**Kick-off: tabletop six-axis motion platform**

Our customers sell full-size driving simulators and can't take one to every meeting. They want a tabletop Stewart platform that carries a model racing car and plays a simulator's motion cues in miniature. We expect to build 20 a year.

**Motion**
- Payload 2 kg, its centre up to 50 mm above the deck.
- Heave 75 mm. From mid-height, one motion at a time: surge and sway ±35 mm; roll, pitch and yaw ±15°.
- Heave speed at least 70 mm/s.
- Sideways cues up to 0.5 g with full payload, standing loose on a table without tipping.
- No more than 1 mm of free play at the deck.

**Safety**
- With power off, the loaded deck stays where it stopped.
- The operator needs an emergency stop at hand, clear of the moving parts. Motion ends within 0.5 s, also if the stop's connection is broken.

**Size and surroundings**
- Parked, it fits a 330 mm circle (plugged-in leads apart), with the deck at most 350 mm above the table.
- Mass with car at most 6 kg.
- Indoor showrooms up to 25 °C, running through an exhibition day.

**Interfaces**
- External 24 V, 120 W adapter; USB type B to the host computer.
- Die-cast 1:24 car, about 235 × 92 mm and 0.25 kg, with two M3 threaded posts 60 mm apart underneath.

**Making it**
We have a general small-series workshop: welding, sheet bending, laser cutting, milling, routing, turning, vacuum casting, and resin and filament printing on beds up to 240 mm. Outside firms do castings, mouldings, circuit boards, springs, plating and anodising.

---

## What the cues ask of six legs

The moving mass is 2 kg of payload, about 0.7 kg of deck and 0.5 kg of upper legs: 3.2 kg. At 0.5 g that is 3.2 × 4.9 = 16 N sideways. Steep legs resist this poorly, so it sets the leg force, not the weight. I estimate 35 N on the worst leg within the working range, still to be tested. I rate a leg at 60 N running and 120 N peak.

## Leaning the legs

Feet and heads spaced evenly at 60° fail either way. With each head above its foot, the upright legs have no sideways hold; with the heads turned, all six lean the same way round and still can't hold the deck. I pair them instead. The feet lie on a 110 mm radius, ±15° about three directions; the heads lie on 113 mm, with their pairs turned by 60°. Each leg then spans 58 mm sideways and leans 17° when parked. Paired feet are 57 mm apart, for cradles 34 mm wide. At ±10° they would be only 38 mm apart.

A leg is 200 mm long between joint centres and extends by 80 mm. Heave is √(280² − 58²) − √(200² − 58²) = 82 mm. At 15° of tilt the legs stay between 212 and 270 mm.

## Driving a leg

| Option | Result |
|---|---|
| Motor in the base with a crank | A 45 mm crank at 35 N needs 1.6 N m, so a gearbox, and the deck can sink without power |
| Screw with the motor alongside | Shorter leg, but needs a belt and a second set of bearings |
| **Screw in line with the motor** | Longest leg, but the deck parks at 310 mm, inside the limit |

The screw's lead must satisfy both speed and holding:

| Lead | Speed for 80 mm/s | Held without power, at friction 0.1 |
|---|---|---|
| 2 mm | 2400 rpm, where a stepper is weak | any load: 5.2° of lead angle is below 5.9° of friction angle |
| **4 mm** | 1200 rpm | 96 N |
| 8 mm | 600 rpm | 30 N |

The 96 N is 0.026 N m of detent torque and nut drag, over 3.5 mm × tan 4.4°. I estimate under 85 N of load per leg anywhere the joints let the deck go, so 8 mm loses. Keeping to milder poses wouldn't save it: without friction, the detent torque of 0.015 N m holds only 11.8 N through it, and the working range already asks an estimated 12 N.

A NEMA 17 linear stepper has this Tr8 × 4 screw as its shaft, so there is no coupler. Its preloaded bearings are rated for 220 N of thrust. Running torque is 60 N × 4 mm / (2π × 0.58) + 0.011 = 0.077 N m; the 58% efficiency allows for a friction of 0.12, to be on the safe side. At 120 N it is 0.143 N m, and the driver limits the motor to 0.15 N m. A counter nut sprung with 15 N takes out the backlash; a harder pull on the leg opens it again.

## Heat in a plastic leg

The screw takes 0.077 N m × 126 rad/s = 9.7 W and delivers 60 N × 0.08 m/s = 4.8 W. The other 4.9 W stays in nut and screw, deep inside a printed rod. The brass nut therefore bolts to an aluminium sleeve, Ø21.8 × 95 mm, that lines the rod and spreads the heat. The sleeve pushes on a 45° seat near the rod's fork; keys take the torque and epoxy the pull. I estimate 72 °C at the nut and 61 °C in the PETG in a 25 °C room.

The Ø25 mm rod slides in a Ø25.4 mm tube. At full stroke 32 mm stays guided.

## Joints that swing far without rattling

Ordinary rod ends tilt too little for a leaning leg under a tilting deck. I use universal joints: a 16 mm acetal block between two forks, with a Ø6 mm pin through it and a Ø3 mm dowel crossing both. They allow 45° at the foot and 60° at the head. A set screw in the main pin locks the dowel, so nothing is pressed. Each pivot has 0.03 mm of play, and a wave washer in the fork on the lid or deck holds the block against one ear.

Two universal joints and a slide leave a leg one freedom short. The round rod supplies it by twisting in its tube. Ten degrees of twist changes the length by 4 × 10/360 = 0.11 mm, which the controller corrects.

## Pieces at twenty a year

Moulds can't pay at this volume. The large rounds exceed the 240 mm printers, so they are cut from stock.

| Pieces | Material | Process | What it asks of the shape |
|---|---|---|---|
| Bottom plate, lid, deck carrier | ABS sheet | routed | pockets and holes reached from two faces |
| Drum | ABS tube | turned, then milled | one revolved section |
| Top disc | ABS sheet | routed | flat outline |
| Yokes, cradles | PETG | printed on their side, reamed | load along the layers |
| Guide tubes, rods | PETG | printed upright | round bores, 45° seats |
| Fan pads, rear panel, cable grips | PETG | printed | small enough for the bed |
| Cross blocks | acetal | sawn, reamed | square bar |
| Main pins | stainless 303 | turned, cross-reamed | one diameter |
| Nut sleeves, magnet sleeves | aluminium 6061-T6 | turned | round sections, bored from the ends |
| Driver covers | aluminium 6061-T6 | milled, anodised | straight fins |
| Main and driver boards | FR4 | assembled by a supplier | |

Motors, fans, fasteners, connectors, rubber feet and the stop station are bought.

## Power, cables and the stop

Each motor carries its own closed-loop driver, which reads a magnet on the shaft. A leg then needs one cable of four cores: 24 V, ground and a CAN pair. It is tied to the cradle, loops over the lid and is gripped beneath it. No cable reaches the deck.

The stop button has its own box on a 1.2 m lead. Pressing it, or losing the lead, opens a relay and a MOSFET in series. A capacitor delays this by 0.2 s, in which the legs brake under power.

## Assembly and service

1. Join lid, fans and drum.
2. Build each leg on the bench. The cradle goes on after motor, driver and rod, from the side, past the plugged motor lead; the foot's joint follows.
3. Bolt the first leg to the lid, set the deck carrier on a stand above it and pin the two together. Add the other five legs one by one, each bolted to the lid and pinned to the deck.
4. Fit the cable grips. Put the rear panel and then the main board on the bottom plate, plug in the cables and close the base.
5. Screw on the top disc and the car.

For service, six screws release the bottom plate, and spare cable lets it come down with the board. The leg bolts are then within reach.

## Check against the brief

| Target | Verdict |
|---|---|
| 20 a year | Met: no moulds, and the longest print, the 132 mm rod, fits the 240 mm bed |
| 2 kg at 0.5 g | To be tested: 35 N estimated against 60 N rated |
| Heave 75 mm | Met: 82 mm |
| Surge and sway ±35 mm | Met: longest leg √(233² + 93²) = 251 mm |
| Roll, pitch, yaw ±15° | Met: legs within 200 to 280 mm |
| Heave at 70 mm/s | Met by calculation: 80 mm/s along the legs gives at least 81 |
| No tipping | To be tested: 7.6 kg × 9.81 × 0.124 m = 9.2 N m holds against an estimated 7.5 |
| Play 1 mm | To be tested: 0.12 mm a leg, about 0.7 mm estimated at the deck |
| Stays put without power | To be tested: a leg holds 96 N, or 23.6 N without any friction, against a 20 N pose limit that the controller still lacks |
| Emergency stop, 0.5 s | To be tested at full speed and load, by button and by pulled lead; power is held for 0.2 s. At hand and clear of the deck: met, as the 1.2 m lead needs only 0.42 m to pass round the base |
| 330 mm circle | Met: 291 mm over the leg flanges |
| Deck at 350 mm | Met: 310 mm |
| 6 kg | To be tested: with solid prints the parts add up to about 5.9 kg, a thin margin. The boards' components come on top; if they take it past 6 kg, cradles and guide tubes must be printed less solid |
| 24 V, 120 W; USB | Met at the running rating: 6 × (9.7 + 4) W, two 1.2 W fans and up to 9 W of control electronics make about 94 W. USB is open: the rear panel has the type B opening, but the socket isn't in the model yet and must be added to the main board |
| Car mounting | Met: two M3 screws from below, 60 mm apart |
| Exhibition day at 25 °C | To be tested: run a leg at 60 N and 80 mm/s until its heat settles; 61 °C is estimated in PETG that bears 70 °C |

These limits remain, some of them open:
- All six legs at peak force and full speed would take about 140 W, more than the adapter gives. The controller must therefore slow all six before they take more than 95 W together; with 2.4 W for the fans and 9 W for the electronics that makes 106 W. This power limit has yet to be programmed.
- Forces above 60 N are for seconds only, because of the heat. The drivers track the loss and the controller slows the legs.
- Far corners with combined motions can ask for the full 120 N, so the controller must avoid them.
- There is no brake; holding relies on friction and detent torque. Where the joints would let the weight put 85 N on a leg, 96 N is a thin margin, and a slicker screw could let the deck sink on a hand. The controller must therefore keep out of poses where the weight alone puts more than 20 N on a leg; even without friction, the detent torque holds 0.015 N m × 2π / 0.004 m = 23.6 N. This costs some combined motions in the far corners. The hazard stays open until that limit is written and holding is tested with full payload; if the deck sinks, the motors need brakes.
- The legs have no seals, which suits indoor use only.

design.py (build123d, millimetres) builds the pieces and their assembly, and ends with product, the parts list, where each made piece names the folder of its shop programs. Its other words: bodies: what moves as one, the first standing still; joins: how the copies of a body hold; joints: a tree, each at 0 in the pose drawn; stops: copies that meet at the end of a range; loops: pins that close a linkage; couples: gears, screws, belts and cables; cables: drawn only; order: each copy with the way it comes from, and how far; show: about six seconds of the product at work; beside: lies by the product; carries: the load of its use; yearly: how many are made in a year; spec: the ratings, loads, sizes and flows of such a product; drives: what moves each axis; tools: tool points with their payload; unit: two parts of one bought reducer or screw. Part 1 of 2:

FILE: design.py
"""Six-axis Stewart platform: a tabletop motion simulator that carries a model racing car."""

import math

from build123d import *


# Platform
PAIRS = (-90, 30, 150)  # directions of the three pairs of base joints
PAIR_SPREAD = 15
FOOT_R, HEAD_R = 110, 113  # lower and upper joint circles
JOINT_H = 22.5  # joint centre above the lid, and below the carrier
LEG_MIN, STROKE, LEAD = 200, 80, 4
DECK_SHIFT, DECK_TURN = (14, 0, 4.3), (-1, 0, 3.7)

# Base
BASE_D, BASE_H = 270, 62
WAIST_D, WAIST_TOP = 267, 26
PLATE_D, PLATE_T, PLATE_Z = 272, 12, 1
PLATE_RECESS, PLATE_FLOOR, PLATE_WELL_D = 2, 5, 226
PLATE_GRIP, FLOOR_GRIP = 5, 3  # plate left under the screws' heads
DRUM_Z = PLATE_Z + PLATE_T - PLATE_RECESS
DRUM_BORE, LEDGE_BORE, LEDGE_T = 251, 236, 5
LID_D, LID_T = 256, 8
LID_Z = BASE_H - LID_T
SEAM = 0.2  # play a side of all that sits in a recess
EDGE = 1  # chamfer on the drum and the foot band
LEAD_IN = 0.5  # chamfer at the mouth of a pocket or seat
DRUM_SCREW_R, LID_SCREW_R = 129.5, 122
RUBBER_D, RUBBER_T, RUBBER_R, RUBBER_COUNT = 12, 3, 128, 12
FAN_WAYS, FAN_R = (-150, -30), 79
FAN_W, FAN_T, FAN_PITCH, FAN_BORE = 40, 10, 32, 38  # 4010 fan
PAD_W, PAD_H, PAD_SINK, PAD_CORNER, PAD_SKIN = 50, 7, 2, 5, 2
GRILLE_R, GRILLE_W, GRILLE_ARC = 16, 6, 52
VENT_W, VENT_RADII, VENT_FROM, VENT_TO = 3, (109, 116), 1.8, 10.5
REAR_VENTS, REAR_VENT_Y, REAR_VENT_PITCH, REAR_VENT_L = 10, 40, 8, 34
SIDE_VENT_L, SIDE_VENT_R, SIDE_VENT_OFFS = 14, 92, (-47, -52.5, -58)  # beside the left pad
INNER_VENT_RADII, INNER_VENT_STARTS, INNER_VENT_ARC = (44, 50, 56), (127, 179), 26  # round the left fan, toward the middle; the right fan has their mirror image
CABLE_SLOT_L, CABLE_SLOT_W, CABLE_SLOT_R, CABLE_SLOT_SIDE, CABLE_SLOT_CORNER = 36, 10, 82, 38, 2
CABLE_D, CABLE_GRIP = 3.2, 0.2  # the leg cable, and how much its grips squeeze it
GRIP_W, GRIP_L, GRIP_T, GRIP_OFF, GRIP_KEYHOLES, GRIP_HOLES = 9, 26, 4, 9.5, (-3.5, 3.5), [(0, -9), (0, 9)]
PANEL_W, PANEL_TOP, PANEL_Y, PANEL_T, PANEL_BACK = 100, 48, 122, 3, 112
PANEL_SCREWS = [(x, 117) for x in (-45.5, 45.5)]
PANEL_AXIS_Z, ROCKER_X, JACK_X, USB_X, STOP_X = 32, 0, -33, -17, 26
STOP_JACK_H, STOP_JACK_THREAD, STOP_JACK_PINS, STOP_PLUG_NOSE, STOP_PLUG_L = 12, 9, 15, 7, 38  # M12 socket and plug of the stop lead
STOP_BOX_AT, STOP_BOX_W, STOP_BOX_H, STOP_BOX_LID, STOP_BOX_WALL = (92, 154), 56, 42, 14, 2.5  # put away behind the base; in use it stands at the operator's hand
MUSHROOM_D, MUSHROOM_H, GLAND_Z, GLAND_L = 29, 23, 10, 15
STOP_LEAD_D, STOP_COIL_R, STOP_COIL_Y, STOP_COIL_TURNS = 4, 33, 232, 6  # the lead is 1.2 m long
MAIN_W, MAIN_FRONT, MAIN_REAR, STANDOFF_H = 80, -36, 118, 10
MAIN_Z = PLATE_Z + PLATE_FLOOR + STANDOFF_H
MAIN_HOLES = [(x, y) for y in (-30, 27, 98) for x in (-35, 35)]
PCB_T, PCB_HOLE, PCB_CORNER = 1.6, 3.2, 3

# Universal joints inside
BLOCK, FORK_GAP, FORK_D, EAR_W, FORK_DEPTH, FORK_FLARE = 16, 16.3, 25, 11, 14, 0.8
PIN_D, PIN_L, CROSS_PIN_D, CROSS_PIN_L, PIN_PLAY = 6, 24.4, 3, 24, 0.03  # the four pivots of a leg have 0.12 of play in all
BLOCK_CORNER, BREAK = 0.8, 0.4
PIN_SLOT_W, PIN_SLOT_DEPTH, PIN_COUNTERSINK = 1, 0.6, 4.6  # the slot lies along the cross hole, for lining it up
SET_SCREW_D, SET_SCREW_L = 3, 10
WAVE_D, WAVE_T, WAVE_SEAT_D, WAVE_RECESS = 9, 0.2, 9.5, 0.3
WAVE_H = FORK_GAP - BLOCK + WAVE_RECESS  # bent 0.3 further than it sits, the wave washer presses the block against the yoke's other ear with 10 N, and springs back even from flat
SCOOP_TIP, SCOOP_INNER = -22, 5.5  # the vee in each side of a yoke: its lowest point, and where it runs out into the floor
EAR_ROOT = 11.5  # the ears' root radii begin beyond the sweep of the block's corners
YOKE_SINK, YOKE_WAIST = 1.5, 4  # depth of its pocket; where the flare begins under the pin
DOWEL_D, DOWEL_L, DOWEL_HOLE, DOWEL_OFF, DOWEL_SINK = 3, 8, 2.95, 8, 5
YOKE_GRIP = 5.5  # plate under the yoke's screw

# Leg: z runs up the leg from the lower joint's centre, y points outward
CRADLE_Z, CRADLE_FLOOR, CRADLE_W = 13, 6.5, 34
OUTER_WALL, INNER_WALL, INNER_LEDGE = (24.5, 29), (-29, -33), -23
CRADLE_SHIFT = 3  # the gap at the outer wall lets the cradle slide on this far off centre, past the driver's socket and the plugged motor lead
LEDGE_H, LEDGE_SLOPE = 8, 6
WINDOW_W, WINDOW_Z = 24, (29.4, 46)
TONGUE_W, TONGUE_L, TONGUE_T, TONGUE_ROOT, TONGUE_LIP = 5, 17, 3, 8, 1.2  # the leg cable is tied to it behind its plug
TIE_W, TIE_T, TIE_HEAD = 2.5, 1, 4
FLANGE_Z, FLANGE_W, FLANGE_L, FLANGE_T, FLANGE_CORNER = 72, 44, 66, 8, 3
CRADLE_SCREWS = [(x, y) for x in (-12, 12) for y in (-28.5, 28.5)]
PIPS, PIP_D, PIP_H = [(0, -28.5), (0, 28.5)], 4, 1.5
TUBE_D, TUBE_BORE, TUBE_TOP = 32, 25.4, 186
BREATHER_D = 4
MOTOR_W, MOTOR_PITCH, PILOT_D, PILOT_H = 42.3, 31, 22, 2  # NEMA 17
FRONT_CAP, STACK, REAR_CAP, CAP_CORNER, STACK_CORNER = 9, 18, 11, 4, 6
MOTOR_L = FRONT_CAP + STACK + REAR_CAP
MOTOR_HOLES = [(x * MOTOR_PITCH / 2, y * MOTOR_PITCH / 2) for x in (-1, 1) for y in (-1, 1)]
SHAFT_D, SHAFT_END = 6, 0.5 - MOTOR_L  # the lead screw's shank runs through the rotor
ROTOR_D, COIL_ROOM_D, COIL_END = 22, 36, 4
BEARING_D, BEARING_T, BEARING_Z = 19, 6, (-6, -35)  # 626 bearings
INNER_RING_D, SHOULDER_BORE, LOCK_RING_D = 10.2, 16, 20
MOTOR_SOCKET_Z = 4 - MOTOR_L
MAGNET_D, MAGNET_T = 6, 2.5
SLEEVE_D, SLEEVE_L, SLEEVE_PLAY = 9, BEARING_Z[1] - SHAFT_END + MAGNET_T, 0.03
SPACER_D, SPACER_H, THERMAL_W, THERMAL_T, THERMAL_SQUEEZE = 6, 4, 22, 1, 0.2
DRIVER_W, DRIVER_FRONT, DRIVER_REAR = 38.6, -28.2, 20.5
DRIVER_SOCKET_Y = -31  # the driver's one socket reaches into the window, and its plug stands 8.5 out of the wall, where two fingers pinch it
MOTOR_LEAD_AT, MOTOR_LEAD_BEND = (-11.5, -25), 3  # the motor lead is soldered through the board here
COVER_H, COVER_WALL, COVER_BAND, FIN_ROOT, COVER_SEAT = 13.5, 1.5, 3.5, 7.5, 7
COVER_GAP = 0.3  # the walls stop short of the motor, so that the screws clamp through board and spacers
FIN_GAP, FIN_PITCH, FIN_GAPS = 2.5, 4.3, 9
FIN_GAP_Y = [(k - (FIN_GAPS - 1) / 2) * FIN_PITCH for k in range(FIN_GAPS)]
RELIEF_W, RELIEF_DEPTH, RELIEF_CORNER = THERMAL_W + 1, THERMAL_T - THERMAL_SQUEEZE, 2  # a cross between the four bosses that carry the board
SCREW_D, SCREW_L = 8, 113.5  # Tr8 x 4, from the motor's face
NUT_D, NUT_FLANGE_D, NUT_FLANGE_T, NUT_L, NUT_CIRCLE = 10.2, 22, 3.5, 15, 16  # T8 nut
NUT_SET_L, DOG_H, DOG_GAP, COLLAR_D, COLLAR_T = 26, 4.5, 1, 12.8, 1.5  # its second half, which two dogs keep from turning
SPRING_D, SPRING_WIRE, SPRING_L, SPRING_BORE = 12.6, 1, 8, 13.5  # 15 free and 2.1 N/mm: it parts the halves with 15 N
NUT_Z = FLANGE_Z + SCREW_L - STROKE - NUT_SET_L - LEG_MIN  # from the upper joint's centre
SPRING_Z = NUT_Z + NUT_SET_L - COLLAR_T - SPRING_L
ROD_FOOT = FLANGE_Z + PILOT_H - LEG_MIN
ROD_SHOULDER, ROD_LEAD_IN = 15, 0.3
ROD_BORE, ROD_BORE_TOP = 22.2, -24  # it ends in a 45 degree seat under the fork
NUT_SEAT, NUT_SLEEVE_D, NUT_SLEEVE_BORE, NUT_SLEEVE_CONE, NUT_BORE = NUT_Z + NUT_FLANGE_T, ROD_BORE - 2 * SEAM, 18, 1.5, 10.5
NUT_SLEEVE_L = ROD_BORE_TOP + SEAM + NUT_SLEEVE_CONE - NUT_SEAT
SPRING_RECESS, NUT_THREAD_L, KEY_W, KEY_DEPTH = 2, 8.5, 4, 6
STOP_WASHER_D, STOP_WASHER_T = 9, 0.8

# Deck: z = 0 is its top
DECK_D, CARRIER_T, DISC_T, DISC_D = 284, 10, 2, 283
DECK_T = CARRIER_T + DISC_T
DISC_SCREW_R, DISC_SCREW_SPREAD, DISC_SCREW_TURN = 120, 30, -4
POCKETS, POCKET_D, POCKET_R, POCKET_DEPTH = 6, 62, 74, 6
CAR_AT, CAR_HEADING = (-24, -61), 73.5  # middle of the front axle; the way to the rear axle
CAR_POSTS, CAR_SCREW_SINK = (35, 95), 4
WHEELBASE, WHEEL_D, CAR_HALF_W, FRONT_TYRE, REAR_TYRE = 154, 32, 46, 17, 20

# Screws and inserts
M3_CLEAR, M3_BORE, M5_CLEAR, M5_BORE = 3.4, 6.5, 5.5, 10.5
INSERT_M3, INSERT_M5 = (4, 5, 6.5), (6, 7, 8.5)  # outside, length, depth of the hole

ON_BASE = (Align.CENTER, Align.CENTER, Align.MIN)
UNDER = (Align.CENTER, Align.CENTER, Align.MAX)
FLIP = Rot(180, 0, 0)


def polar(radius, angle, z=0):
    return Vector(radius * math.cos(math.radians(angle)), radius * math.sin(math.radians(angle)), z)


def ring(radius, count, start=0):
    return [tuple(polar(radius, start + 360 * k / count))[:2] for k in range(count)]


def placed(origin, x, z):
    return Plane(origin, x_dir=x, z_dir=z).location


# The seats of the six legs on lid and deck; x is the axis of the yoke's pin.
LEGS = range(6)
SIDES = [(pair, side) for pair in PAIRS for side in (-1, 1)]
FOOT_SEATS = [Pos(polar(FOOT_R, pair + side * PAIR_SPREAD)) * Rot(0, 0, pair - 90) for pair, side in SIDES]
HEAD_SEATS = [Pos(polar(HEAD_R, pair + side * (60 - PAIR_SPREAD))) * Rot(0, 0, pair + side * 30 - 90) for pair, side in SIDES]
FOOT_HOLES, HEAD_HOLES = ([tuple(seat.position)[:2] for seat in seats] for seats in (FOOT_SEATS, HEAD_SEATS))
FOOT_DOWELS = [tuple((seat * Pos(DOWEL_OFF, 0)).position)[:2] for seat in FOOT_SEATS]
HEAD_DOWELS = [tuple((seat * Pos(DOWEL_OFF, 0)).position)[:2] for seat in HEAD_SEATS]
FAN_SEATS = [Rot(0, 0, way) * Pos(FAN_R, 0) for way in FAN_WAYS]
FAN_HOLES = [(x * FAN_PITCH / 2, y * FAN_PITCH / 2) for x in (-1, 1) for y in (-1, 1)]
SLOT_SEATS = [seat * Pos(CABLE_SLOT_R - FAN_R, side * CABLE_SLOT_SIDE) for seat in FAN_SEATS for side in (-1, 1)]
GRIP_SEATS = [seat * Rot(0, 0, turn) * Pos(GRIP_OFF, 0) for seat, turn in zip(SLOT_SEATS, (180, 0, 180, 0))]
GRIP_SCREWS = [tuple((seat * Pos(*xy)).position)[:2] for seat in GRIP_SEATS for xy in GRIP_HOLES]
CAR_SEAT = Pos(*CAR_AT) * Rot(0, 0, CAR_HEADING)
CAR_HOLES = [tuple((CAR_SEAT * Pos(x, 0)).position)[:2] for x in CAR_POSTS]
DRUM_SCREWS = ring(DRUM_SCREW_R, 6)
PLATE_SCREWS = DRUM_SCREWS + PANEL_SCREWS
LID_SCREWS = ring(LID_SCREW_R, 6)
RUBBER_FEET = ring(RUBBER_R, RUBBER_COUNT, 180 / RUBBER_COUNT)
NUT_HOLES = ring(NUT_CIRCLE / 2, 4, 45)
DISC_SCREWS = [tuple(polar(DISC_SCREW_R, DISC_SCREW_TURN + side + spread))[:2] for side in (0, 180) for spread in (-DISC_SCREW_SPREAD, DISC_SCREW_SPREAD)]
LEG_SOCKETS = [Pos(side * MAIN_W / 2, y) * Rot(0, 0, side * 90) for side, y in ((-1, -17), (1, -17), (1, -2), (1, 13), (-1, 13), (-1, -2))]
FAN_SOCKETS = [Pos(x, MAIN_FRONT) for x in (-12, 12)]
INLET_SOCKET, STOP_SOCKET = Pos(-MAIN_W / 2, 71) * Rot(0, 0, -90), Pos(MAIN_W / 2, 67) * Rot(0, 0, 90)
INLET_PINS = [(-1.98, 13.4), (1.98, 13.4)]  # JST VH
CHORD = (HEAD_SEATS[0].position - FOOT_SEATS[0].position).length
PARKED_H = BASE_H + 2 * JOINT_H + math.sqrt(LEG_MIN**2 - CHORD**2) + DECK_T


def deck_at(shift, turn):
    return Pos(0, 0, PARKED_H) * Pos(*shift) * Rot(*turn)


class Leg:
    """Where the links of leg k lie for a pose of the deck."""

    def __init__(self, k, deck):
        self.foot = Pos(0, 0, BASE_H + JOINT_H) * FOOT_SEATS[k]
        self.head = deck * Pos(0, 0, -DECK_T - JOINT_H) * HEAD_SEATS[k]
        low, high = self.foot.position, self.head.position
        self.way, self.out = (high - low).normalized(), (high - low).length - LEG_MIN
        self.foot_pin, self.head_pin = Plane(self.foot).x_dir, Plane(self.head).x_dir
        self.cradle_pin, self.rod_pin = (self.way.cross(pin).normalized() for pin in (self.foot_pin, self.head_pin))
        self.low_block = placed(low, self.foot_pin, self.foot_pin.cross(self.cradle_pin))
        self.high_block = placed(high, self.head_pin, self.head_pin.cross(self.rod_pin))
        self.tube = placed(low, self.cradle_pin.cross(self.way), self.way)
        self.rod = placed(high, self.rod_pin.cross(self.way), self.way)
        self.motor = self.tube * Pos(0, 0, FLANGE_Z)
        self.driver = self.motor * Pos(0, 0, -MOTOR_L - SPACER_H)


DECK = deck_at(DECK_SHIFT, DECK_TURN)
legs = [Leg(k, DECK) for k in LEGS]


def drill(points, d, z0, z1):
    """Cylinders of diameter d from z0 up to z1, to be cut from a part or added to it."""
    return [Pos(x, y, z0) * Solid.make_cylinder(d / 2, z1 - z0) for x, y in points]


def lead_ins(points, d, z, size):
    """Cones that chamfer the mouths of holes in the face at z; size is negative where that face looks down."""
    return [Solid.make_cone(d / 2, d / 2 + abs(size), abs(size), Plane((x, y, z - size), z_dir=(0, 0, size))) for x, y in points]


def pin_lead_ins(axis, d, start):
    """Cones that open both ends of a pin's hole along the axis, from start outward."""
    return [Solid.make_cone(d / 2, d / 2 + 1, 1, Plane(side * start * axis.direction, z_dir=side * axis.direction)) for side in (-1, 1)]


# ---------------------------------------------------------------- base


def make_bottom_plate():
    with BuildPart() as plate:  # routed from sheet, being wider than the printer
        Cylinder(PLATE_D / 2, PLATE_T, align=ON_BASE)
        chamfer(plate.edges().sort_by(Axis.Z)[-1], EDGE)
        with Locations((0, 0, PLATE_T)):
            Hole(WAIST_D / 2 + SEAM, PLATE_RECESS)
            Hole(PLATE_WELL_D / 2, PLATE_T - PLATE_FLOOR)
        with Locations(Plane.XY.rotated((180, 0, 0))):
            with Locations([(x, -y) for x, y in PLATE_SCREWS]):
                CounterBoreHole(M3_CLEAR / 2, M3_BORE / 2, PLATE_T - PLATE_RECESS - PLATE_GRIP)
            with Locations([(x, -y) for x, y in MAIN_HOLES]):
                CounterBoreHole(M3_CLEAR / 2, M3_BORE / 2, PLATE_FLOOR - FLOOR_GRIP)
            with Locations(RUBBER_FEET):
                Hole(RUBBER_D / 2 + SEAM, RUBBER_T - PLATE_Z)
    return plate.part


def drum_section():
    """Radius and height, round the drum's wall."""
    top, waist, bore, ledge, seat = BASE_D / 2, WAIST_D / 2, DRUM_BORE / 2, LEDGE_BORE / 2, LID_D / 2
    return [(bore, DRUM_Z), (waist - BREAK, DRUM_Z), (waist, DRUM_Z + BREAK), (waist, WAIST_TOP - (top - waist)), (top, WAIST_TOP), (top, BASE_H - EDGE),
            (top - EDGE, BASE_H), (seat + BREAK, BASE_H), (seat, BASE_H - BREAK), (seat, LID_Z), (ledge, LID_Z), (ledge, LID_Z - LEDGE_T), (bore, LID_Z - LEDGE_T)]


def make_drum():
    with BuildPart() as drum:  # turned from tube, being wider than the printer
        with BuildSketch(Plane.XZ):
            Polygon(*drum_section(), align=None)
        revolve(axis=Axis.Z)
        with Locations((0, BASE_D / 2, PANEL_TOP)):  # gap for the rear panel
            Box(PANEL_W, 60, BASE_H, align=UNDER, mode=Mode.SUBTRACT)
        add(drill(LID_SCREWS, M3_CLEAR, LID_Z - LEDGE_T, LID_Z), mode=Mode.SUBTRACT)
        add(drill(DRUM_SCREWS, INSERT_M3[0], DRUM_Z, DRUM_Z + INSERT_M3[2]), mode=Mode.SUBTRACT)
    return drum.part


def make_lid():
    with BuildPart() as lid:  # routed from sheet, being wider than the printer
        Cylinder(LID_D / 2 - SEAM, LID_T, align=ON_BASE)
        with BuildSketch() as openings:
            for way in FAN_WAYS:
                for radius in VENT_RADII:
                    for side in (-1, 1):
                        with BuildLine(mode=Mode.PRIVATE) as vent:
                            CenterArc((0, 0), radius, way + min(side * VENT_FROM, side * VENT_TO), VENT_TO - VENT_FROM)
                        SlotArc(vent.edge(), VENT_W)
            for fan, hand in zip(FAN_SEATS, (1, -1)):
                for radius in INNER_VENT_RADII:
                    for start in INNER_VENT_STARTS:
                        with BuildLine(mode=Mode.PRIVATE) as vent:
                            CenterArc(fan.position, radius, fan.orientation.Z + hand * start, hand * INNER_VENT_ARC)
                        SlotArc(vent.edge(), VENT_W)
            with Locations([(0, REAR_VENT_Y + k * REAR_VENT_PITCH) for k in range(REAR_VENTS)]):
                SlotOverall(REAR_VENT_L, VENT_W)
            with Locations([FAN_SEATS[0] * Pos(SIDE_VENT_R - FAN_R, off) for off in SIDE_VENT_OFFS]):
                SlotOverall(SIDE_VENT_L, VENT_W)
            with Locations(FAN_SEATS):
                Circle(FAN_BORE / 2)
                with Locations(FAN_HOLES):
                    Circle(M3_CLEAR / 2)
            with Locations(SLOT_SEATS):
                RectangleRounded(CABLE_SLOT_L, CABLE_SLOT_W, CABLE_SLOT_CORNER)
        extrude(openings.sketch, LID_T, dir=(0, 0, 1), mode=Mode.SUBTRACT)
        with BuildSketch(Plane.XY.offset(LID_T)):
            with Locations(FAN_SEATS):
                RectangleRounded(PAD_W + 2 * SEAM, PAD_W + 2 * SEAM, PAD_CORNER + SEAM)
        extrude(amount=-PAD_SINK, mode=Mode.SUBTRACT)
        with Locations([Pos(0, 0, LID_T) * seat for seat in FOOT_SEATS]):
            CounterBoreHole(M5_CLEAR / 2, FORK_D / 2 + SEAM, YOKE_SINK)
        add(drill(FOOT_HOLES, M5_BORE, 0, LID_T - YOKE_SINK - YOKE_GRIP), mode=Mode.SUBTRACT)
        add(drill(FOOT_DOWELS, DOWEL_HOLE, LID_T - YOKE_SINK - DOWEL_SINK, LID_T), mode=Mode.SUBTRACT)
        add(lead_ins(FOOT_HOLES, FORK_D + 2 * SEAM, LID_T, LEAD_IN), mode=Mode.SUBTRACT)
        add(lead_ins(FOOT_DOWELS, DOWEL_HOLE, LID_T - YOKE_SINK, BREAK), mode=Mode.SUBTRACT)
        add(drill(LID_SCREWS + GRIP_SCREWS, INSERT_M3[0], 0, INSERT_M3[2]), mode=Mode.SUBTRACT)
    return lid.part


def make_fan_pad():
    height = PAD_H + PAD_SINK
    with BuildPart() as pad:
        with BuildSketch():
            RectangleRounded(PAD_W, PAD_W, PAD_CORNER)
        extrude(amount=height)
        chamfer(pad.edges().group_by(Axis.Z)[-1], 2)
        chamfer(pad.edges().group_by(Axis.Z)[0], BREAK)
        Cylinder(FAN_BORE / 2, height - PAD_SKIN, align=ON_BASE, mode=Mode.SUBTRACT)
        with BuildSketch() as grille:
            for corner in range(45, 360, 90):
                with BuildLine(mode=Mode.PRIVATE) as arc:
                    CenterArc((0, 0), GRILLE_R - 0.1, corner - GRILLE_ARC / 2, GRILLE_ARC)
                SlotArc(arc.edge(), GRILLE_W)
        extrude(grille.sketch, height, dir=(0, 0, 1), mode=Mode.SUBTRACT)
        add(drill(FAN_HOLES, INSERT_M3[0], 0, INSERT_M3[2]), mode=Mode.SUBTRACT)
    return pad.part


def make_cable_grip():
    """A bridge under a cable slot, with a keyhole in each side that a cable is pushed into."""
    with BuildPart() as grip:
        with BuildSketch():
            RectangleRounded(GRIP_W, GRIP_L, 2)
            with Locations(GRIP_HOLES):
                Circle(M3_CLEAR / 2, mode=Mode.SUBTRACT)
            with Locations([(x, 0) for x in GRIP_KEYHOLES]):
                Circle((CABLE_D - CABLE_GRIP) / 2, mode=Mode.SUBTRACT)
        extrude(amount=-GRIP_T)
    return grip.part


def make_rear_panel():
    usb_z = MAIN_Z + PCB_T + 5.5
    with BuildPart() as panel:
        with BuildSketch(Plane.XZ):
            Polygon((0, DRUM_Z), *drum_section()[1:5], (BASE_D / 2, PANEL_TOP - SEAM), (0, PANEL_TOP - SEAM), align=None)
        revolve(axis=Axis.Z)
        with Locations((0, PANEL_BACK, 0)):
            Box(PANEL_W - 2 * SEAM, 30, BASE_H, align=(Align.CENTER, Align.MIN, Align.MIN), mode=Mode.INTERSECT)
            Box(PANEL_W - 18, PANEL_Y - PANEL_T - PANEL_BACK, BASE_H, align=(Align.CENTER, Align.MIN, Align.MIN), mode=Mode.SUBTRACT)
        with BuildSketch(Plane.XZ.offset(-PANEL_Y)):
            with Locations((0, DRUM_Z + 4)):  # the recess is open at the top, where the drum roofs it
                RectangleRounded(PANEL_W - 18, BASE_H, 3, align=(Align.CENTER, Align.MIN))
        extrude(amount=-20, mode=Mode.SUBTRACT)
        with BuildSketch(Plane.XZ.offset(-PANEL_Y)):
            with Locations((ROCKER_X, PANEL_AXIS_Z)):
                Rectangle(13, 19.2)  # KCD1 rocker switch
            with Locations((JACK_X, PANEL_AXIS_Z)):
                Circle(8.2 / 2)  # M8 jack
            with Locations((USB_X, usb_z)):
                Rectangle(13, 12)  # USB type B
            with Locations((STOP_X, PANEL_AXIS_Z)):
                Circle(16.2 / 2)  # M12 socket with an M16 x 1.5 body
        extrude(amount=PANEL_T, mode=Mode.SUBTRACT)
        add(drill(PANEL_SCREWS, INSERT_M3[0], DRUM_Z, DRUM_Z + INSERT_M3[2]), mode=Mode.SUBTRACT)
    return panel.part


def make_main_board():
    with BuildPart() as board:
        with BuildSketch():
            with Locations((0, (MAIN_FRONT + MAIN_REAR) / 2)):
                RectangleRounded(MAIN_W, MAIN_REAR - MAIN_FRONT, PCB_CORNER)
            with Locations(MAIN_HOLES):
                Circle(PCB_HOLE / 2, mode=Mode.SUBTRACT)
            with Locations([INLET_SOCKET * Pos(*pin) for pin in INLET_PINS]):
                Circle(1.7 / 2, mode=Mode.SUBTRACT)
        extrude(amount=PCB_T)
    return board.part


# ---------------------------------------------------------------- universal joints


def make_yoke():
    """The flared fork on lid and deck; its origin is the joint's centre."""
    foot = -JOINT_H - YOKE_SINK
    with BuildPart() as yoke:
        with BuildSketch(Plane.YZ):
            with BuildLine():
                CenterArc((0, 0), EAR_W / 2, 0, 90)
                Line((EAR_W / 2, 0), (EAR_W / 2, -YOKE_WAIST))
                TangentArc((EAR_W / 2, -YOKE_WAIST), (FORK_D / 2 + 0.5, 1 - JOINT_H), tangent=(0, -1))
                Polyline((FORK_D / 2 + 0.5, 1 - JOINT_H), (FORK_D / 2 + 0.5, foot), (0, foot))
                mirror(about=Plane.YZ)
            make_face()
        extrude(amount=FORK_D, both=True)
        with Locations((0, 0, foot)):
            Cylinder(FORK_D / 2, 2 * JOINT_H, align=ON_BASE, mode=Mode.INTERSECT)
        chamfer(yoke.edges().group_by(Axis.Z)[0], BREAK)
        with BuildSketch(Plane.XZ):  # the ear at -x is the block's datum
            with Locations(((FORK_GAP - BLOCK) / 2, 0)):
                add(fork_gap(-FORK_DEPTH))
        extrude(amount=FORK_D, both=True, mode=Mode.SUBTRACT)
        for side in (-1, 1):
            for y, half, tip in ((SCOOP_INNER, BLOCK / 4, -FORK_DEPTH), (FORK_D / 2, BLOCK / 2 - BREAK, SCOOP_TIP)):
                with BuildSketch(Plane.XZ.offset(side * y)):
                    Polygon((-half, 1 - FORK_DEPTH), (0, tip), (half, 1 - FORK_DEPTH), align=None)
            loft(ruled=True, mode=Mode.SUBTRACT)
        with BuildSketch(Plane.YZ):
            Circle(WAVE_SEAT_D / 2)
        extrude(amount=BLOCK / 2 + WAVE_H, mode=Mode.SUBTRACT)
        Cylinder((CROSS_PIN_D + PIN_PLAY) / 2, 2 * FORK_D, rotation=(0, 90, 0), mode=Mode.SUBTRACT)
        add(pin_lead_ins(Axis.X, CROSS_PIN_D + PIN_PLAY, FORK_D / 2 - LEAD_IN), mode=Mode.SUBTRACT)
        add(drill([(0, 0)], INSERT_M5[0], foot, foot + INSERT_M5[2]), mode=Mode.SUBTRACT)
        add(drill([(DOWEL_OFF, 0)], DOWEL_D + 0.2, foot, foot + DOWEL_L - DOWEL_SINK + 1), mode=Mode.SUBTRACT)
        add(lead_ins([(DOWEL_OFF, 0)], DOWEL_D + 0.2, foot, -LEAD_IN), mode=Mode.SUBTRACT)
    return yoke.part


def make_cross_block():
    with BuildPart() as block:
        with BuildSketch():
            RectangleRounded(BLOCK, BLOCK, BLOCK_CORNER)
        extrude(amount=BLOCK / 2, both=True)
        Cylinder(PIN_D / 2, BLOCK, rotation=(90, 0, 0), mode=Mode.SUBTRACT)
        Cylinder(CROSS_PIN_D / 2, BLOCK, rotation=(0, 90, 0), mode=Mode.SUBTRACT)
        for axis, d in ((Axis.Y, PIN_D), (Axis.X, CROSS_PIN_D)):
            add(pin_lead_ins(axis, d, BLOCK / 2 - BREAK), mode=Mode.SUBTRACT)
    return block.part


def make_main_pin():
    """The cross pin slides through it, and a set screw in one end locks the two."""
    size, hole = PIN_D - PIN_PLAY, CROSS_PIN_D + PIN_PLAY
    with BuildPart() as pin:
        Cylinder(size / 2, PIN_L)
        chamfer(pin.edges().filter_by(GeomType.CIRCLE), BREAK)
        Cylinder(hole / 2, PIN_D, rotation=(0, 90, 0), mode=Mode.SUBTRACT)
        add(pin_lead_ins(Axis.X, hole, (size - PIN_COUNTERSINK + hole) / 2), mode=Mode.SUBTRACT)
        with Locations((0, 0, PIN_L / 2)):
            Hole(SET_SCREW_D / 2, PIN_L / 2)  # M3
            Box(PIN_D, PIN_SLOT_W, PIN_SLOT_DEPTH, align=UNDER, mode=Mode.SUBTRACT)
    return pin.part


def fork_gap(floor):
    """The room between two ears, with root radii at the floor and a flared mouth beyond the pin."""
    tip = -math.copysign(EAR_W / 2, floor)
    with BuildSketch(mode=Mode.PRIVATE) as gap:
        RectangleRounded(FORK_GAP, 2 * abs(floor), abs(floor) - EAR_ROOT)
        half = [(FORK_GAP / 2, tip - math.copysign(FORK_FLARE, tip)), (FORK_GAP / 2 + 2 * FORK_FLARE, tip + math.copysign(FORK_FLARE, tip))]
        corners = [*half, *[(-x, z) for x, z in reversed(half)]]
        Polygon(*(corners if tip > 0 else reversed(corners)), align=None)
    return gap.sketch


def fork_ears(length):
    """Two ears on a pin along y, cut from the fork's round; they run from the pin by length along z."""
    with BuildPart(mode=Mode.PRIVATE) as ears:
        with BuildSketch(Plane.XZ):
            Circle(EAR_W / 2)
            with Locations((0, length / 2)):
                Rectangle(EAR_W, abs(length))
            Circle(PIN_D / 2, mode=Mode.SUBTRACT)
        extrude(amount=FORK_D, both=True)
        Cylinder(FORK_D / 2, 4 * FORK_DEPTH, mode=Mode.INTERSECT)
        with BuildSketch(Plane.YZ):
            add(fork_gap(length))
        extrude(amount=FORK_D, both=True, mode=Mode.SUBTRACT)
        add(pin_lead_ins(Axis.Y, PIN_D, FORK_D / 2 - FORK_FLARE), mode=Mode.SUBTRACT)
    return ears.part


# ---------------------------------------------------------------- legs


def make_cradle():
    floor, ledge = CRADLE_Z + CRADLE_FLOOR, FLANGE_Z - LEDGE_H
    slope = ledge - LEDGE_SLOPE
    with BuildPart() as cradle:
        with BuildSketch(Plane.YZ) as side:
            Polygon((INNER_WALL[1], CRADLE_Z), (OUTER_WALL[1], CRADLE_Z), (OUTER_WALL[1], slope), (FLANGE_L / 2, ledge), (FLANGE_L / 2, FLANGE_Z), (OUTER_WALL[0], FLANGE_Z),
                    (OUTER_WALL[0], floor), (INNER_LEDGE, floor), (INNER_WALL[0], floor + 6), (INNER_WALL[0], slope - 8), (INNER_LEDGE, slope), (INNER_LEDGE, FLANGE_Z),
                    (INNER_WALL[1], FLANGE_Z), align=None)
        extrude(amount=FLANGE_W, both=True)
        with BuildSketch(Plane.XZ):
            half = [(CRADLE_W / 2, CRADLE_Z), (CRADLE_W / 2, slope), (FLANGE_W / 2, ledge), (FLANGE_W / 2, FLANGE_Z)]
            Polygon(*half, *[(-x, z) for x, z in reversed(half)], align=None)
        extrude(amount=FLANGE_L, both=True, mode=Mode.INTERSECT)
        with BuildSketch() as top:
            Rectangle(FLANGE_W, FLANGE_L)
            chamfer(top.vertices(), FLANGE_CORNER)
        extrude(amount=FLANGE_Z, mode=Mode.INTERSECT)
        with BuildSketch(Plane.XZ.offset(-INNER_WALL[1])):  # the leg cable's plug goes in and comes out through this window
            with Locations((0, sum(WINDOW_Z) / 2)):
                RectangleRounded(WINDOW_W, WINDOW_Z[1] - WINDOW_Z[0], 2)
        extrude(amount=INNER_WALL[1] - INNER_WALL[0], mode=Mode.SUBTRACT)
        with BuildSketch(Plane.YZ):  # the tongue takes the cable's flexing off its plug, and is narrower than the plug; the lip keeps the tie on
            with Locations((INNER_WALL[1] - TONGUE_L, WINDOW_Z[0])):
                Polygon((0, 0), (0, -TONGUE_T - TONGUE_LIP), (TONGUE_LIP, -TONGUE_T - TONGUE_LIP), (TONGUE_LIP, -TONGUE_T), (2 * TONGUE_LIP + TIE_W, -TONGUE_T),
                        (TONGUE_L, -TONGUE_ROOT), (TONGUE_L, 0), align=None)
        extrude(amount=TONGUE_W / 2, both=True)
        add(fork_ears(CRADLE_Z))
        with Locations([(x, y, FLANGE_Z) for x, y in PIPS]):
            Cone(PIP_D / 2, PIP_D / 2 - 0.5, PIP_H, align=ON_BASE)
        add(drill(CRADLE_SCREWS, INSERT_M3[0], FLANGE_Z - INSERT_M3[2], FLANGE_Z), mode=Mode.SUBTRACT)
    return cradle.part


def make_guide_tube():
    """Its origin is on the motor's face."""
    height = TUBE_TOP - FLANGE_Z
    with BuildPart() as tube:
        with BuildSketch() as flange:
            Rectangle(FLANGE_W, FLANGE_L)
            chamfer(flange.vertices(), FLANGE_CORNER)
        extrude(amount=FLANGE_T)
        Cylinder(TUBE_D / 2, height, align=ON_BASE)
        with Locations((0, 0, height)):
            CounterBoreHole((PILOT_D + SEAM) / 2, TUBE_BORE / 2, height - PILOT_H)  # NEMA 17 pilot
        chamfer(tube.edges().group_by(Axis.Z)[-1], BREAK)
        add(lead_ins([(0, 0)], PILOT_D + SEAM, 0, -LEAD_IN), mode=Mode.SUBTRACT)
        with Locations([(x, y, FLANGE_T) for x, y in MOTOR_HOLES + CRADLE_SCREWS]):
            CounterBoreHole(M3_CLEAR / 2, M3_BORE / 2, FLANGE_T / 2)
        add(drill(PIPS, PIP_D + SEAM, 0, PIP_H + 0.5), mode=Mode.SUBTRACT)
        with BuildSketch(Plane.YZ):  # breather for the air under the rod
            with Locations((0, 0.8)):
                Circle(BREATHER_D / 2)
        extrude(amount=FLANGE_W, both=True, mode=Mode.SUBTRACT)
    return tube.part


def make_rod():
    """Its origin is the upper joint's centre."""
    seat, key_foot = (ROD_BORE - SPRING_BORE) / 2, NUT_SEAT + NUT_SLEEVE_L - KEY_DEPTH + LEAD_IN
    with BuildPart() as rod:
        with Locations((0, 0, ROD_FOOT)):
            Cylinder(FORK_D / 2, -ROD_FOOT - ROD_SHOULDER, align=ON_BASE)
        add(fork_ears(-ROD_SHOULDER))
        with BuildPart(mode=Mode.SUBTRACT):  # room for the nut sleeve
            with BuildSketch(Plane.XZ):
                Polygon((0, ROD_FOOT), (ROD_BORE / 2, ROD_FOOT), (ROD_BORE / 2, ROD_BORE_TOP), (SPRING_BORE / 2, ROD_BORE_TOP + seat), (SPRING_BORE / 2, 0), (0, 0), align=None)
            revolve(axis=Axis.Z)
            with BuildSketch(Plane.XZ):  # two keys stay standing in it
                Polygon((ROD_BORE / 2, key_foot), (ROD_BORE / 2, 0), (NUT_SLEEVE_BORE / 2, 0), (NUT_SLEEVE_BORE / 2, key_foot + (ROD_BORE - NUT_SLEEVE_BORE) / 2), align=None)
                mirror(about=Plane.YZ)
            extrude(amount=(KEY_W - SEAM) / 2, both=True, mode=Mode.SUBTRACT)
        chamfer(rod.edges().group_by(Axis.Z)[0], ROD_LEAD_IN)
    return rod.part


def make_nut_sleeve():
    """Carries the nut, spreads its heat over the whole rod, and brings its thrust to the rod's cool end. Its origin is on the nut's flange."""
    outside, spring_seat = NUT_SLEEVE_D / 2, SPRING_Z - NUT_SEAT
    with BuildPart() as sleeve:
        with BuildSketch(Plane.XZ):
            Polygon((NUT_BORE / 2 + BREAK, 0), (outside - BREAK, 0), (outside, BREAK), (outside, NUT_SLEEVE_L - NUT_SLEEVE_CONE), (outside - NUT_SLEEVE_CONE, NUT_SLEEVE_L),
                    (NUT_SLEEVE_BORE / 2, NUT_SLEEVE_L), (NUT_SLEEVE_BORE / 2, spring_seat + SPRING_RECESS), (SPRING_BORE / 2, spring_seat + SPRING_RECESS),
                    (SPRING_BORE / 2, spring_seat), (NUT_BORE / 2, spring_seat), (NUT_BORE / 2, BREAK), align=None)
        revolve(axis=Axis.Z)
        with Locations((0, 0, NUT_SLEEVE_L)):  # slot for the rod's keys
            Box(FORK_D, KEY_W, KEY_DEPTH, align=UNDER, mode=Mode.SUBTRACT)
        add(drill(NUT_HOLES, 3, 0, NUT_THREAD_L), mode=Mode.SUBTRACT)  # M3
    return sleeve.part


def make_magnet_sleeve():
    """One reamed bore takes the shaft's end and the magnet, which puts the magnet within 0.03 of the axis."""
    with BuildPart() as sleeve:
        Cylinder(SLEEVE_D / 2, SLEEVE_L, align=ON_BASE)
        Hole((SHAFT_D + SLEEVE_PLAY) / 2)
        chamfer(sleeve.edges().filter_by(GeomType.CIRCLE), BREAK)
    return sleeve.part


def motor_outline(corner):
    with BuildSketch(mode=Mode.PRIVATE) as outline:
        Rectangle(MOTOR_W, MOTOR_W)
        chamfer(outline.vertices(), corner)
    return outline.sketch


def make_driver_cover():
    """The finned cover under the motor; its origin is on the motor's rear face."""
    land, inside = SPACER_H + PCB_T, MOTOR_W - 2 * COVER_WALL
    with BuildPart() as cover:
        with BuildSketch(Plane.XY.offset(-COVER_GAP)):
            add(motor_outline(FLANGE_CORNER))
        extrude(amount=COVER_GAP - COVER_H)
        Box(inside, MOTOR_W, land, align=UNDER, mode=Mode.SUBTRACT)  # room for the board
        with BuildSketch():  # only the bosses at the screws touch the board, where it has no copper
            Rectangle(RELIEF_W, MOTOR_W)
            RectangleRounded(inside, RELIEF_W, RELIEF_CORNER)
        extrude(amount=-land - RELIEF_DEPTH, mode=Mode.SUBTRACT)
        with Locations([(0, y, -FIN_ROOT) for y in FIN_GAP_Y]):
            Box(MOTOR_W, FIN_GAP, COVER_H, align=UNDER, mode=Mode.SUBTRACT)
        with BuildSketch(Plane.XY.offset(-COVER_BAND)):  # the gaps run on up the walls as vents
            with Locations([(side * MOTOR_W / 2, y) for y in FIN_GAP_Y[1:-1] for side in (-1, 1)]):
                SlotCenterToCenter(2 * COVER_WALL, FIN_GAP)
        extrude(amount=-COVER_H, mode=Mode.SUBTRACT)
        add(drill(MOTOR_HOLES, M3_CLEAR, -COVER_H, 0), mode=Mode.SUBTRACT)
        add(drill(MOTOR_HOLES, M3_BORE, -COVER_H, -COVER_SEAT), mode=Mode.SUBTRACT)
    return cover.part


def make_driver_board():
    with BuildPart() as board:
        with BuildSketch():
            with Locations((0, (DRIVER_FRONT + DRIVER_REAR) / 2)):
                RectangleRounded(DRIVER_W, DRIVER_REAR - DRIVER_FRONT, PCB_CORNER)
            with Locations(MOTOR_HOLES):
                Circle(PCB_HOLE / 2, mode=Mode.SUBTRACT)
        extrude(amount=PCB_T)
    return board.part


# ---------------------------------------------------------------- deck


def make_deck_carrier():
    with BuildPart() as carrier:  # routed from sheet, being wider than the printer
        Cylinder(DECK_D / 2, CARRIER_T, align=ON_BASE)
        with Locations((0, 0, CARRIER_T)):
            with PolarLocations(POCKET_R, POCKETS):
                Hole(POCKET_D / 2, POCKET_DEPTH)
            with Locations(HEAD_HOLES):
                CounterBoreHole(M5_CLEAR / 2, M5_BORE / 2, CARRIER_T - YOKE_SINK - YOKE_GRIP)
            with Locations(DISC_SCREWS):
                Hole(INSERT_M3[0] / 2, INSERT_M3[2])
            with Locations(CAR_HOLES):
                Hole(M3_CLEAR / 2)
        add(drill(HEAD_HOLES, FORK_D + 2 * SEAM, 0, YOKE_SINK), mode=Mode.SUBTRACT)
        add(drill(CAR_HOLES, M3_BORE, 0, CAR_SCREW_SINK), mode=Mode.SUBTRACT)
        add(drill(HEAD_DOWELS, DOWEL_HOLE, 0, YOKE_SINK + DOWEL_SINK), mode=Mode.SUBTRACT)
        add(lead_ins(HEAD_HOLES, FORK_D + 2 * SEAM, 0, -LEAD_IN), mode=Mode.SUBTRACT)
        add(lead_ins(HEAD_DOWELS, DOWEL_HOLE, YOKE_SINK, -BREAK), mode=Mode.SUBTRACT)
    return carrier.part


def make_top_disc():
    with BuildPart() as disc:
        with BuildSketch():
            Circle(DISC_D / 2)
            with Locations(DISC_SCREWS + CAR_HOLES):
                Circle(M3_CLEAR / 2, mode=Mode.SUBTRACT)
        extrude(amount=DISC_T)
    return disc.part


# ---------------------------------------------------------------- bought: linear stepper, with its origin on the front face
# The lead screw is its shaft. The lock ring preloads both bearings solidly, so the rotor has no end float: the leg's push ends on the rear cap's shoulder,
# its pull on the lock ring. The 120 N peak is an eighth of a 626's static rating.


def make_motor_front_cap():
    with BuildPart() as cap:
        extrude(motor_outline(CAP_CORNER), -FRONT_CAP)
        Cylinder(PILOT_D / 2, PILOT_H, align=ON_BASE)
        add(drill([(0, 0)], LOCK_RING_D, 0, PILOT_H), mode=Mode.SUBTRACT)
        add(drill([(0, 0)], BEARING_D, -FRONT_CAP, 0), mode=Mode.SUBTRACT)
        add(drill([(0, 0)], COIL_ROOM_D, -FRONT_CAP, COIL_END + 0.5 - FRONT_CAP), mode=Mode.SUBTRACT)
        add(drill(MOTOR_HOLES, 3, -FRONT_CAP, 0), mode=Mode.SUBTRACT)
    return cap.part


def make_motor_stator():
    with BuildPart() as stator:
        with BuildSketch(Plane.XY.offset(-FRONT_CAP)):
            add(motor_outline(STACK_CORNER))
            Circle(COIL_ROOM_D / 2, mode=Mode.SUBTRACT)
            with PolarLocations(14.5, 8):  # eight poles with their shoes
                Rectangle(8, 3.4)
            with PolarLocations(11.2, 8):
                Rectangle(2, 7)
            Circle(ROTOR_D / 2 + 0.15, mode=Mode.SUBTRACT)
            with Locations(MOTOR_HOLES):
                Circle(3.2 / 2, mode=Mode.SUBTRACT)
        extrude(amount=-STACK)
    return stator.part


def make_motor_winding():
    with BuildPart() as winding:
        for pole in range(0, 360, 45):
            with BuildSketch(Plane(polar(12.6, pole, -FRONT_CAP - STACK / 2), x_dir=(0, 0, 1), z_dir=polar(1, pole))):
                RectangleRounded(STACK + 2 * COIL_END - 1, 8.6, 3)
                Rectangle(STACK, 3.4, mode=Mode.SUBTRACT)
            extrude(amount=4.2)
        with BuildSketch(Plane.XY.offset(-FRONT_CAP - STACK - COIL_END)):  # the ring that links the coils
            Circle(16.5)
            Circle(13.5, mode=Mode.SUBTRACT)
        extrude(amount=1)
    return winding.part


def make_motor_rear_cap():
    top = -FRONT_CAP - STACK
    with BuildPart() as cap:
        with BuildSketch(Plane.XY.offset(top)):
            add(motor_outline(CAP_CORNER))
        extrude(amount=-REAR_CAP)
        add(drill([(0, 0)], SHOULDER_BORE, -MOTOR_L, top), mode=Mode.SUBTRACT)
        add(drill([(0, 0)], BEARING_D, BEARING_Z[1], top), mode=Mode.SUBTRACT)
        add(drill([(0, 0)], COIL_ROOM_D, top - COIL_END - 0.5, top), mode=Mode.SUBTRACT)
        add(drill(MOTOR_HOLES, 3.2, -MOTOR_L, top), mode=Mode.SUBTRACT)
    return cap.part


def make_motor_rotor():
    with BuildPart() as rotor:
        add(drill([(0, 0)], INNER_RING_D - 1, BEARING_Z[1] + BEARING_T, BEARING_Z[0]))
        for z in (-FRONT_CAP - STACK + 0.5, -FRONT_CAP - STACK / 2 + 0.5):  # two pole wheels with the magnet between them
            add(drill([(0, 0)], ROTOR_D, z, z + STACK / 2 - 1))
        add(drill([(0, 0)], ROTOR_D - 3, -FRONT_CAP - STACK + 1, -FRONT_CAP - 1))
        add(drill([(0, 0)], SHAFT_D, -MOTOR_L, 0), mode=Mode.SUBTRACT)
    return rotor.part


def make_ring(outside, bore, height):
    """Bearing rings, spacers, the stop washer and the nut's spring."""
    with BuildPart() as part:
        with BuildSketch():
            Circle(outside / 2)
            Circle(bore / 2, mode=Mode.SUBTRACT)
        extrude(amount=height)
    return part.part

def make_lead_screw():
    with BuildPart() as screw:
        Cylinder(SCREW_D / 2, SCREW_L, align=ON_BASE)
        add(drill([(0, 0)], SHAFT_D, SHAFT_END, 0))
        chamfer(screw.edges().sort_by(Axis.Z)[0], BREAK)
        add(drill([(0, 0)], 3, SCREW_L - 8, SCREW_L), mode=Mode.SUBTRACT)
    return screw.part


def make_lead_nut():
    with BuildPart() as nut:
        Cylinder(NUT_FLANGE_D / 2, NUT_FLANGE_T, align=ON_BASE)
        Cylinder(NUT_D / 2, NUT_L, align=ON_BASE)
        Hole((SCREW_D + 0.1) / 2)
        with Locations(NUT_HOLES):
            Hole(3.5 / 2)
        with Locations((0, 0, NUT_L - DOG_H)):
            with PolarLocations(0, 2):
                Box(NUT_D, NUT_D, DOG_H, align=Align.MIN, mode=Mode.SUBTRACT)
    return nut.part


def make_counter_nut():
    """The sprung half of the anti-backlash nut, in the lead nut's coordinates."""
    foot = NUT_L - DOG_H + DOG_GAP
    with BuildPart() as nut:
        with Locations((0, 0, NUT_SET_L)):
            Cylinder(COLLAR_D / 2, COLLAR_T, align=UNDER)
            Cylinder(NUT_D / 2, NUT_SET_L - foot, align=UNDER)
        add(drill([(0, 0)], SCREW_D + 0.1, 0, NUT_SET_L), mode=Mode.SUBTRACT)
        with Locations((0, 0, foot)):
            with PolarLocations(0, 2, 90):
                Box(NUT_D, NUT_D, DOG_H, align=Align.MIN, mode=Mode.SUBTRACT)
    return nut.part


# ---------------------------------------------------------------- bought: fasteners


def make_screw(d, length, head):
    """head: "cap" (ISO 4762) or "button" (ISO 7380)."""
    across, high, key = {("cap", 3): (5.5, 3, 2.5), ("button", 3): (5.7, 1.65, 2), ("button", 5): (9.5, 2.75, 3)}[head, d]
    with BuildPart() as screw:
        with BuildSketch(Plane.XZ):
            with BuildLine():
                tip = 0.12 * d
                Polyline((0, high), (0, -length), (d / 2 - tip, -length), (d / 2, tip - length), (d / 2, 0), (across / 2, 0))
                if head == "cap":
                    Polyline((across / 2, 0), (across / 2, high - 0.3), (across / 2 - 0.3, high), (0, high))
                else:
                    rim = 0.15 * high
                    Line((across / 2, 0), (across / 2, rim))
                    RadiusArc((across / 2, rim), (0.65 * key, high), -0.6 * across)
                    Line((0.65 * key, high), (0, high))
            make_face()
        revolve(axis=Axis.Z)
        with BuildSketch(Plane.XY.offset(high)):
            RegularPolygon(key / 2, 6, major_radius=False)
        extrude(amount=-0.55 * high, mode=Mode.SUBTRACT)
    return screw.part


def make_set_screw():
    with BuildPart() as screw:
        Cylinder(SET_SCREW_D / 2, SET_SCREW_L, align=UNDER)
        chamfer(screw.edges().sort_by(Axis.Z)[0], 0.35)
        with BuildSketch():
            RegularPolygon(SET_SCREW_D / 4, 6, major_radius=False)
        extrude(amount=-2, mode=Mode.SUBTRACT)
    return screw.part


def make_wave_washer():
    """As fitted; the block rides up its bow on the way in."""
    with BuildPart() as washer:
        with BuildSketch(Plane.XZ):
            with BuildLine():
                for z in (0, WAVE_T):
                    ThreePointArc((-WAVE_D / 2, z), (0, WAVE_H - WAVE_T + z), (WAVE_D / 2, z))
                for x in (-WAVE_D / 2, WAVE_D / 2):
                    Line((x, 0), (x, WAVE_T))
            make_face()
        extrude(amount=WAVE_D, both=True)
        Cylinder(WAVE_D / 2, 4 * WAVE_H, mode=Mode.INTERSECT)
        Hole(3.2 / 2)
    return washer.part


def make_dowel(d, length, edge=0.3):
    with BuildPart() as pin:
        Cylinder(d / 2, length, align=ON_BASE)
        chamfer(pin.edges().filter_by(GeomType.CIRCLE), edge)
    return pin.part


def make_insert(d, size):
    with BuildPart() as insert:
        Cylinder(size[0] / 2, size[1], align=UNDER)
        Hole(d / 2)
    return insert.part


def make_nut(flats, bore, height):
    """Hexagon standoffs and panel nuts."""
    with BuildPart() as nut:
        with BuildSketch():
            RegularPolygon(flats / 2, 6, major_radius=False)
            Circle(bore / 2, mode=Mode.SUBTRACT)
        extrude(amount=height)
    return nut.part


def make_rubber_foot():
    with BuildPart() as foot:
        Cone(0.42 * RUBBER_D, RUBBER_D / 2, RUBBER_T, align=UNDER)
    return foot.part


def make_cable_tie():
    """Drawn tight round the cradle's tongue and the cable; its origin is on the tongue's top."""
    half, cable = TONGUE_W / 2, CABLE_D - CABLE_GRIP
    inside = [(half, -TONGUE_T), (half, 0), (half / 2, cable), (-half / 2, cable), (-half, 0), (-half, -TONGUE_T)]
    with BuildPart() as tie:
        with BuildSketch(Plane.XZ):
            Polygon(*inside, align=None)
            offset(amount=TIE_T)
            with Locations((half, -TONGUE_T / 2)):
                Rectangle(TIE_HEAD, TIE_HEAD, align=(Align.MIN, Align.CENTER))
            Polygon(*inside, align=None, mode=Mode.SUBTRACT)
        extrude(amount=TIE_W / 2, both=True)
    return tie.part


def make_thermal_pad():
    with BuildPart() as pad:
        Box(THERMAL_W, THERMAL_W, THERMAL_T, align=UNDER)
    return pad.part


# ---------------------------------------------------------------- bought: electrics

# Sockets: width, depth, height, wall, and how far the plug stands out.
PTSM, JST_PH, JST_XH4, JST_XH2, JST_VH2 = (11.7, 7.5, 5, 0.3, 10.5), (13.9, 5.5, 5.5, 0.6, 1.5), (12.4, 11.5, 6.1, 0.6, 3), (7.4, 11.5, 6.1, 0.6, 3), (7.9, 15.4, 8.5, 0.6, 4)
PLUG_GRIP = 0.04  # friction lock


def make_socket(size):
    """A side-entry socket: it stands on z = 0 and its mouth, at y = 0, faces -y."""
    width, depth, height, wall, _ = size
    with BuildPart() as socket:
        Box(width, depth, height, align=(Align.CENTER, Align.MIN, Align.MIN))
        with Locations((0, 0, wall)):
            Box(width - 2 * wall, 0.6 * depth, height - 2 * wall, align=(Align.CENTER, Align.MIN, Align.MIN), mode=Mode.SUBTRACT)
            Box(1.2, 0.6 * depth, height, align=(Align.CENTER, Align.MIN, Align.MIN), mode=Mode.SUBTRACT)  # keyway
    return socket.part


def make_plug(size):
    width, depth, height, wall, proud = size
    with BuildPart() as plug:
        with Locations((0, -proud, wall)):
            Box(width - 2 * wall + PLUG_GRIP, 0.6 * depth + proud, height - 2 * wall, align=(Align.CENTER, Align.MIN, Align.MIN))
            Box(1.2, 0.6 * depth + proud, height - wall, align=(Align.CENTER, Align.MIN, Align.MIN))  # key
    return plug.part


def make_fan_frame():
    with BuildPart() as frame:
        with BuildSketch():
            RectangleRounded(FAN_W, FAN_W, 3)
            Circle(FAN_BORE / 2, mode=Mode.SUBTRACT)
            with Locations(FAN_HOLES):
                Circle(M3_CLEAR / 2, mode=Mode.SUBTRACT)
        extrude(amount=FAN_T)
        with BuildSketch():
            Circle(10)
            Rectangle(FAN_W, 2)
            Rectangle(2, FAN_W)
        extrude(amount=1.2)
        Cylinder(4, 7, align=ON_BASE)
    return frame.part


def make_fan_rotor():
    with BuildPart() as rotor:
        with Locations((0, 0, 1.6)):
            Cylinder(10, 7.8, align=ON_BASE)
        with Locations((0, 0, 5.5)):
            with PolarLocations(13.5, 7):
                Box(8.6, 8, 0.7, rotation=(40, 0, 0))
        Cylinder(4.05, 7.05, align=ON_BASE, mode=Mode.SUBTRACT)
    return rotor.part


def make_rocker_switch():
    with BuildPart() as switch:
        Box(21, 15, 2, align=ON_BASE)
        Box(19, 12.7, 11, align=UNDER)
        with BuildSketch(Plane.XZ):
            Polygon((-8.3, 2), (8.3, 2), (8.3, 5), (0, 3.2), (-8.3, 3), align=None)
        extrude(amount=5, both=True)
        with Locations((-3.5, 0, -11), (3.5, 0, -11)):
            Box(0.8, 4.8, 6, align=UNDER)
    return switch.part


def make_jack():
    with BuildPart() as jack:
        Cylinder(5, 2, align=ON_BASE)
        Cylinder(4, 8, align=UNDER)
        Cylinder(3.25, 13, align=UNDER)
        add(drill([(0, 0)], 5.6, -7, 2), mode=Mode.SUBTRACT)
        Cylinder(1, 8, align=UNDER)
        with Locations((-2, 0, -13), (2, 0, -13)):
            Box(0.4, 2.5, 3, align=UNDER)
    return jack.part


def make_stop_jack():
    with BuildPart() as jack:
        with BuildSketch():
            RegularPolygon(19 / 2, 6, major_radius=False)
        extrude(amount=3)
        Cylinder(7.25, STOP_JACK_H, align=ON_BASE)
        Cylinder(8, STOP_JACK_THREAD, align=UNDER)  # M16 x 1.5
        add(drill([(0, 0)], 12, STOP_JACK_H - STOP_PLUG_NOSE - 1, STOP_JACK_H), mode=Mode.SUBTRACT)  # M12 x 1
        add(drill([(-2.5, 0), (2.5, 0)], 1.4, -STOP_JACK_PINS, 0))
    return jack.part


def make_stop_plug():
    with BuildPart() as plug:
        with BuildSketch(Plane.XZ):
            Polygon((0, -STOP_PLUG_NOSE), (6, -STOP_PLUG_NOSE), (6, 0), (7.25, 0), (7.25, 9), (6, 9), (6, 10), (7, 10), (7, 24), (3.5, STOP_PLUG_L), (0, STOP_PLUG_L), align=None)
        revolve(axis=Axis.Z)
    return plug.part


def make_stop_box():
    """It stands on z = 0, with the gland of its lead toward +y."""
    inside = STOP_BOX_W - 2 * STOP_BOX_WALL
    with BuildPart() as box:
        with BuildSketch():
            RectangleRounded(STOP_BOX_W, STOP_BOX_W, 6)
        extrude(amount=STOP_BOX_H)
        fillet(box.edges().group_by(Axis.Z)[-1], 2)
        with BuildSketch(Plane.XY.offset(STOP_BOX_WALL)):
            RectangleRounded(inside, inside, 6 - STOP_BOX_WALL)
        extrude(amount=STOP_BOX_H - 2 * STOP_BOX_WALL, mode=Mode.SUBTRACT)
        with BuildSketch(Plane.XY.offset(STOP_BOX_H - STOP_BOX_LID)):  # seam of the lid
            Rectangle(STOP_BOX_W, STOP_BOX_W)
            RectangleRounded(STOP_BOX_W - 1, STOP_BOX_W - 1, 5.5, mode=Mode.SUBTRACT)
        extrude(amount=0.5, mode=Mode.SUBTRACT)
        add(drill([(0, 0)], 16, STOP_BOX_H - STOP_BOX_WALL, STOP_BOX_H), mode=Mode.SUBTRACT)
        with Locations(Plane.ZX.offset(STOP_BOX_W / 2) * Pos(GLAND_Z, 0)):
            Cylinder(7.5, GLAND_L - 4, align=ON_BASE)
            Cylinder(5, GLAND_L, align=ON_BASE)
            Cylinder(STOP_LEAD_D / 2, 2 * GLAND_L, mode=Mode.SUBTRACT)
    return box.part


def make_stop_button():
    with BuildPart() as button:
        with BuildSketch(Plane.XZ):
            with BuildLine():
                rim, skirt = MUSHROOM_D / 2, MUSHROOM_H - 9
                Polyline((0, MUSHROOM_H), (0, -24), (7, -24), (7, -12), (8, -12), (8, 0), (9, 0), (9, 8), (6.5, 8), (6.5, skirt), (rim, skirt), (rim, MUSHROOM_H - 3))
                RadiusArc((rim, MUSHROOM_H - 3), (0, MUSHROOM_H), -37)
            make_face()
        revolve(axis=Axis.Z)
        with Locations((-3, 0, -24), (3, 0, -24)):
            Box(0.5, 2.8, 6, align=UNDER)
    return button.part


# ---------------------------------------------------------------- bought: the model car; x runs rearward from the front axle

# Sections: x, width, underside, top.
CAR_TUB = [(-46, 6, 6.5, 9), (-40, 10, 6.5, 12), (-22, 12.5, 10, 19), (0, 15, 12, 25.5), (25, 19, 8, 29), (48, 26, 4, 30), (75, 30, 4, 31), (104, 28, 4, 30), (135, 17, 4, 25), (168, 7, 9, 18)]
CAR_PODS = [(47, 56, 17, 26), (58, 64, 12, 27), (80, 67, 8, 26), (105, 60, 4.4, 21), (125, 44, 4.4, 14), (140, 26, 4.4, 9)]
CAR_AIRBOX = [(76, 10, 38, 50), (82, 15, 26, 50.5), (98, 15, 24, 48), (118, 9, 22, 39), (142, 2.5, 18, 29)]
CAR_AERIAL = (32, 25)
# Wishbones: x and z at the body, x and z at the upright.
FRONT_ARMS = [(-7, 20, -2, 21), (17, 24, 2, 21), (-7, 14, -2, 11), (17, 13, 2, 11)]
REAR_ARMS = [(5, 16, 2, 21), (-18, 20, -2, 21), (5, 11, 2, 11), (-18, 10, -2, 11)]
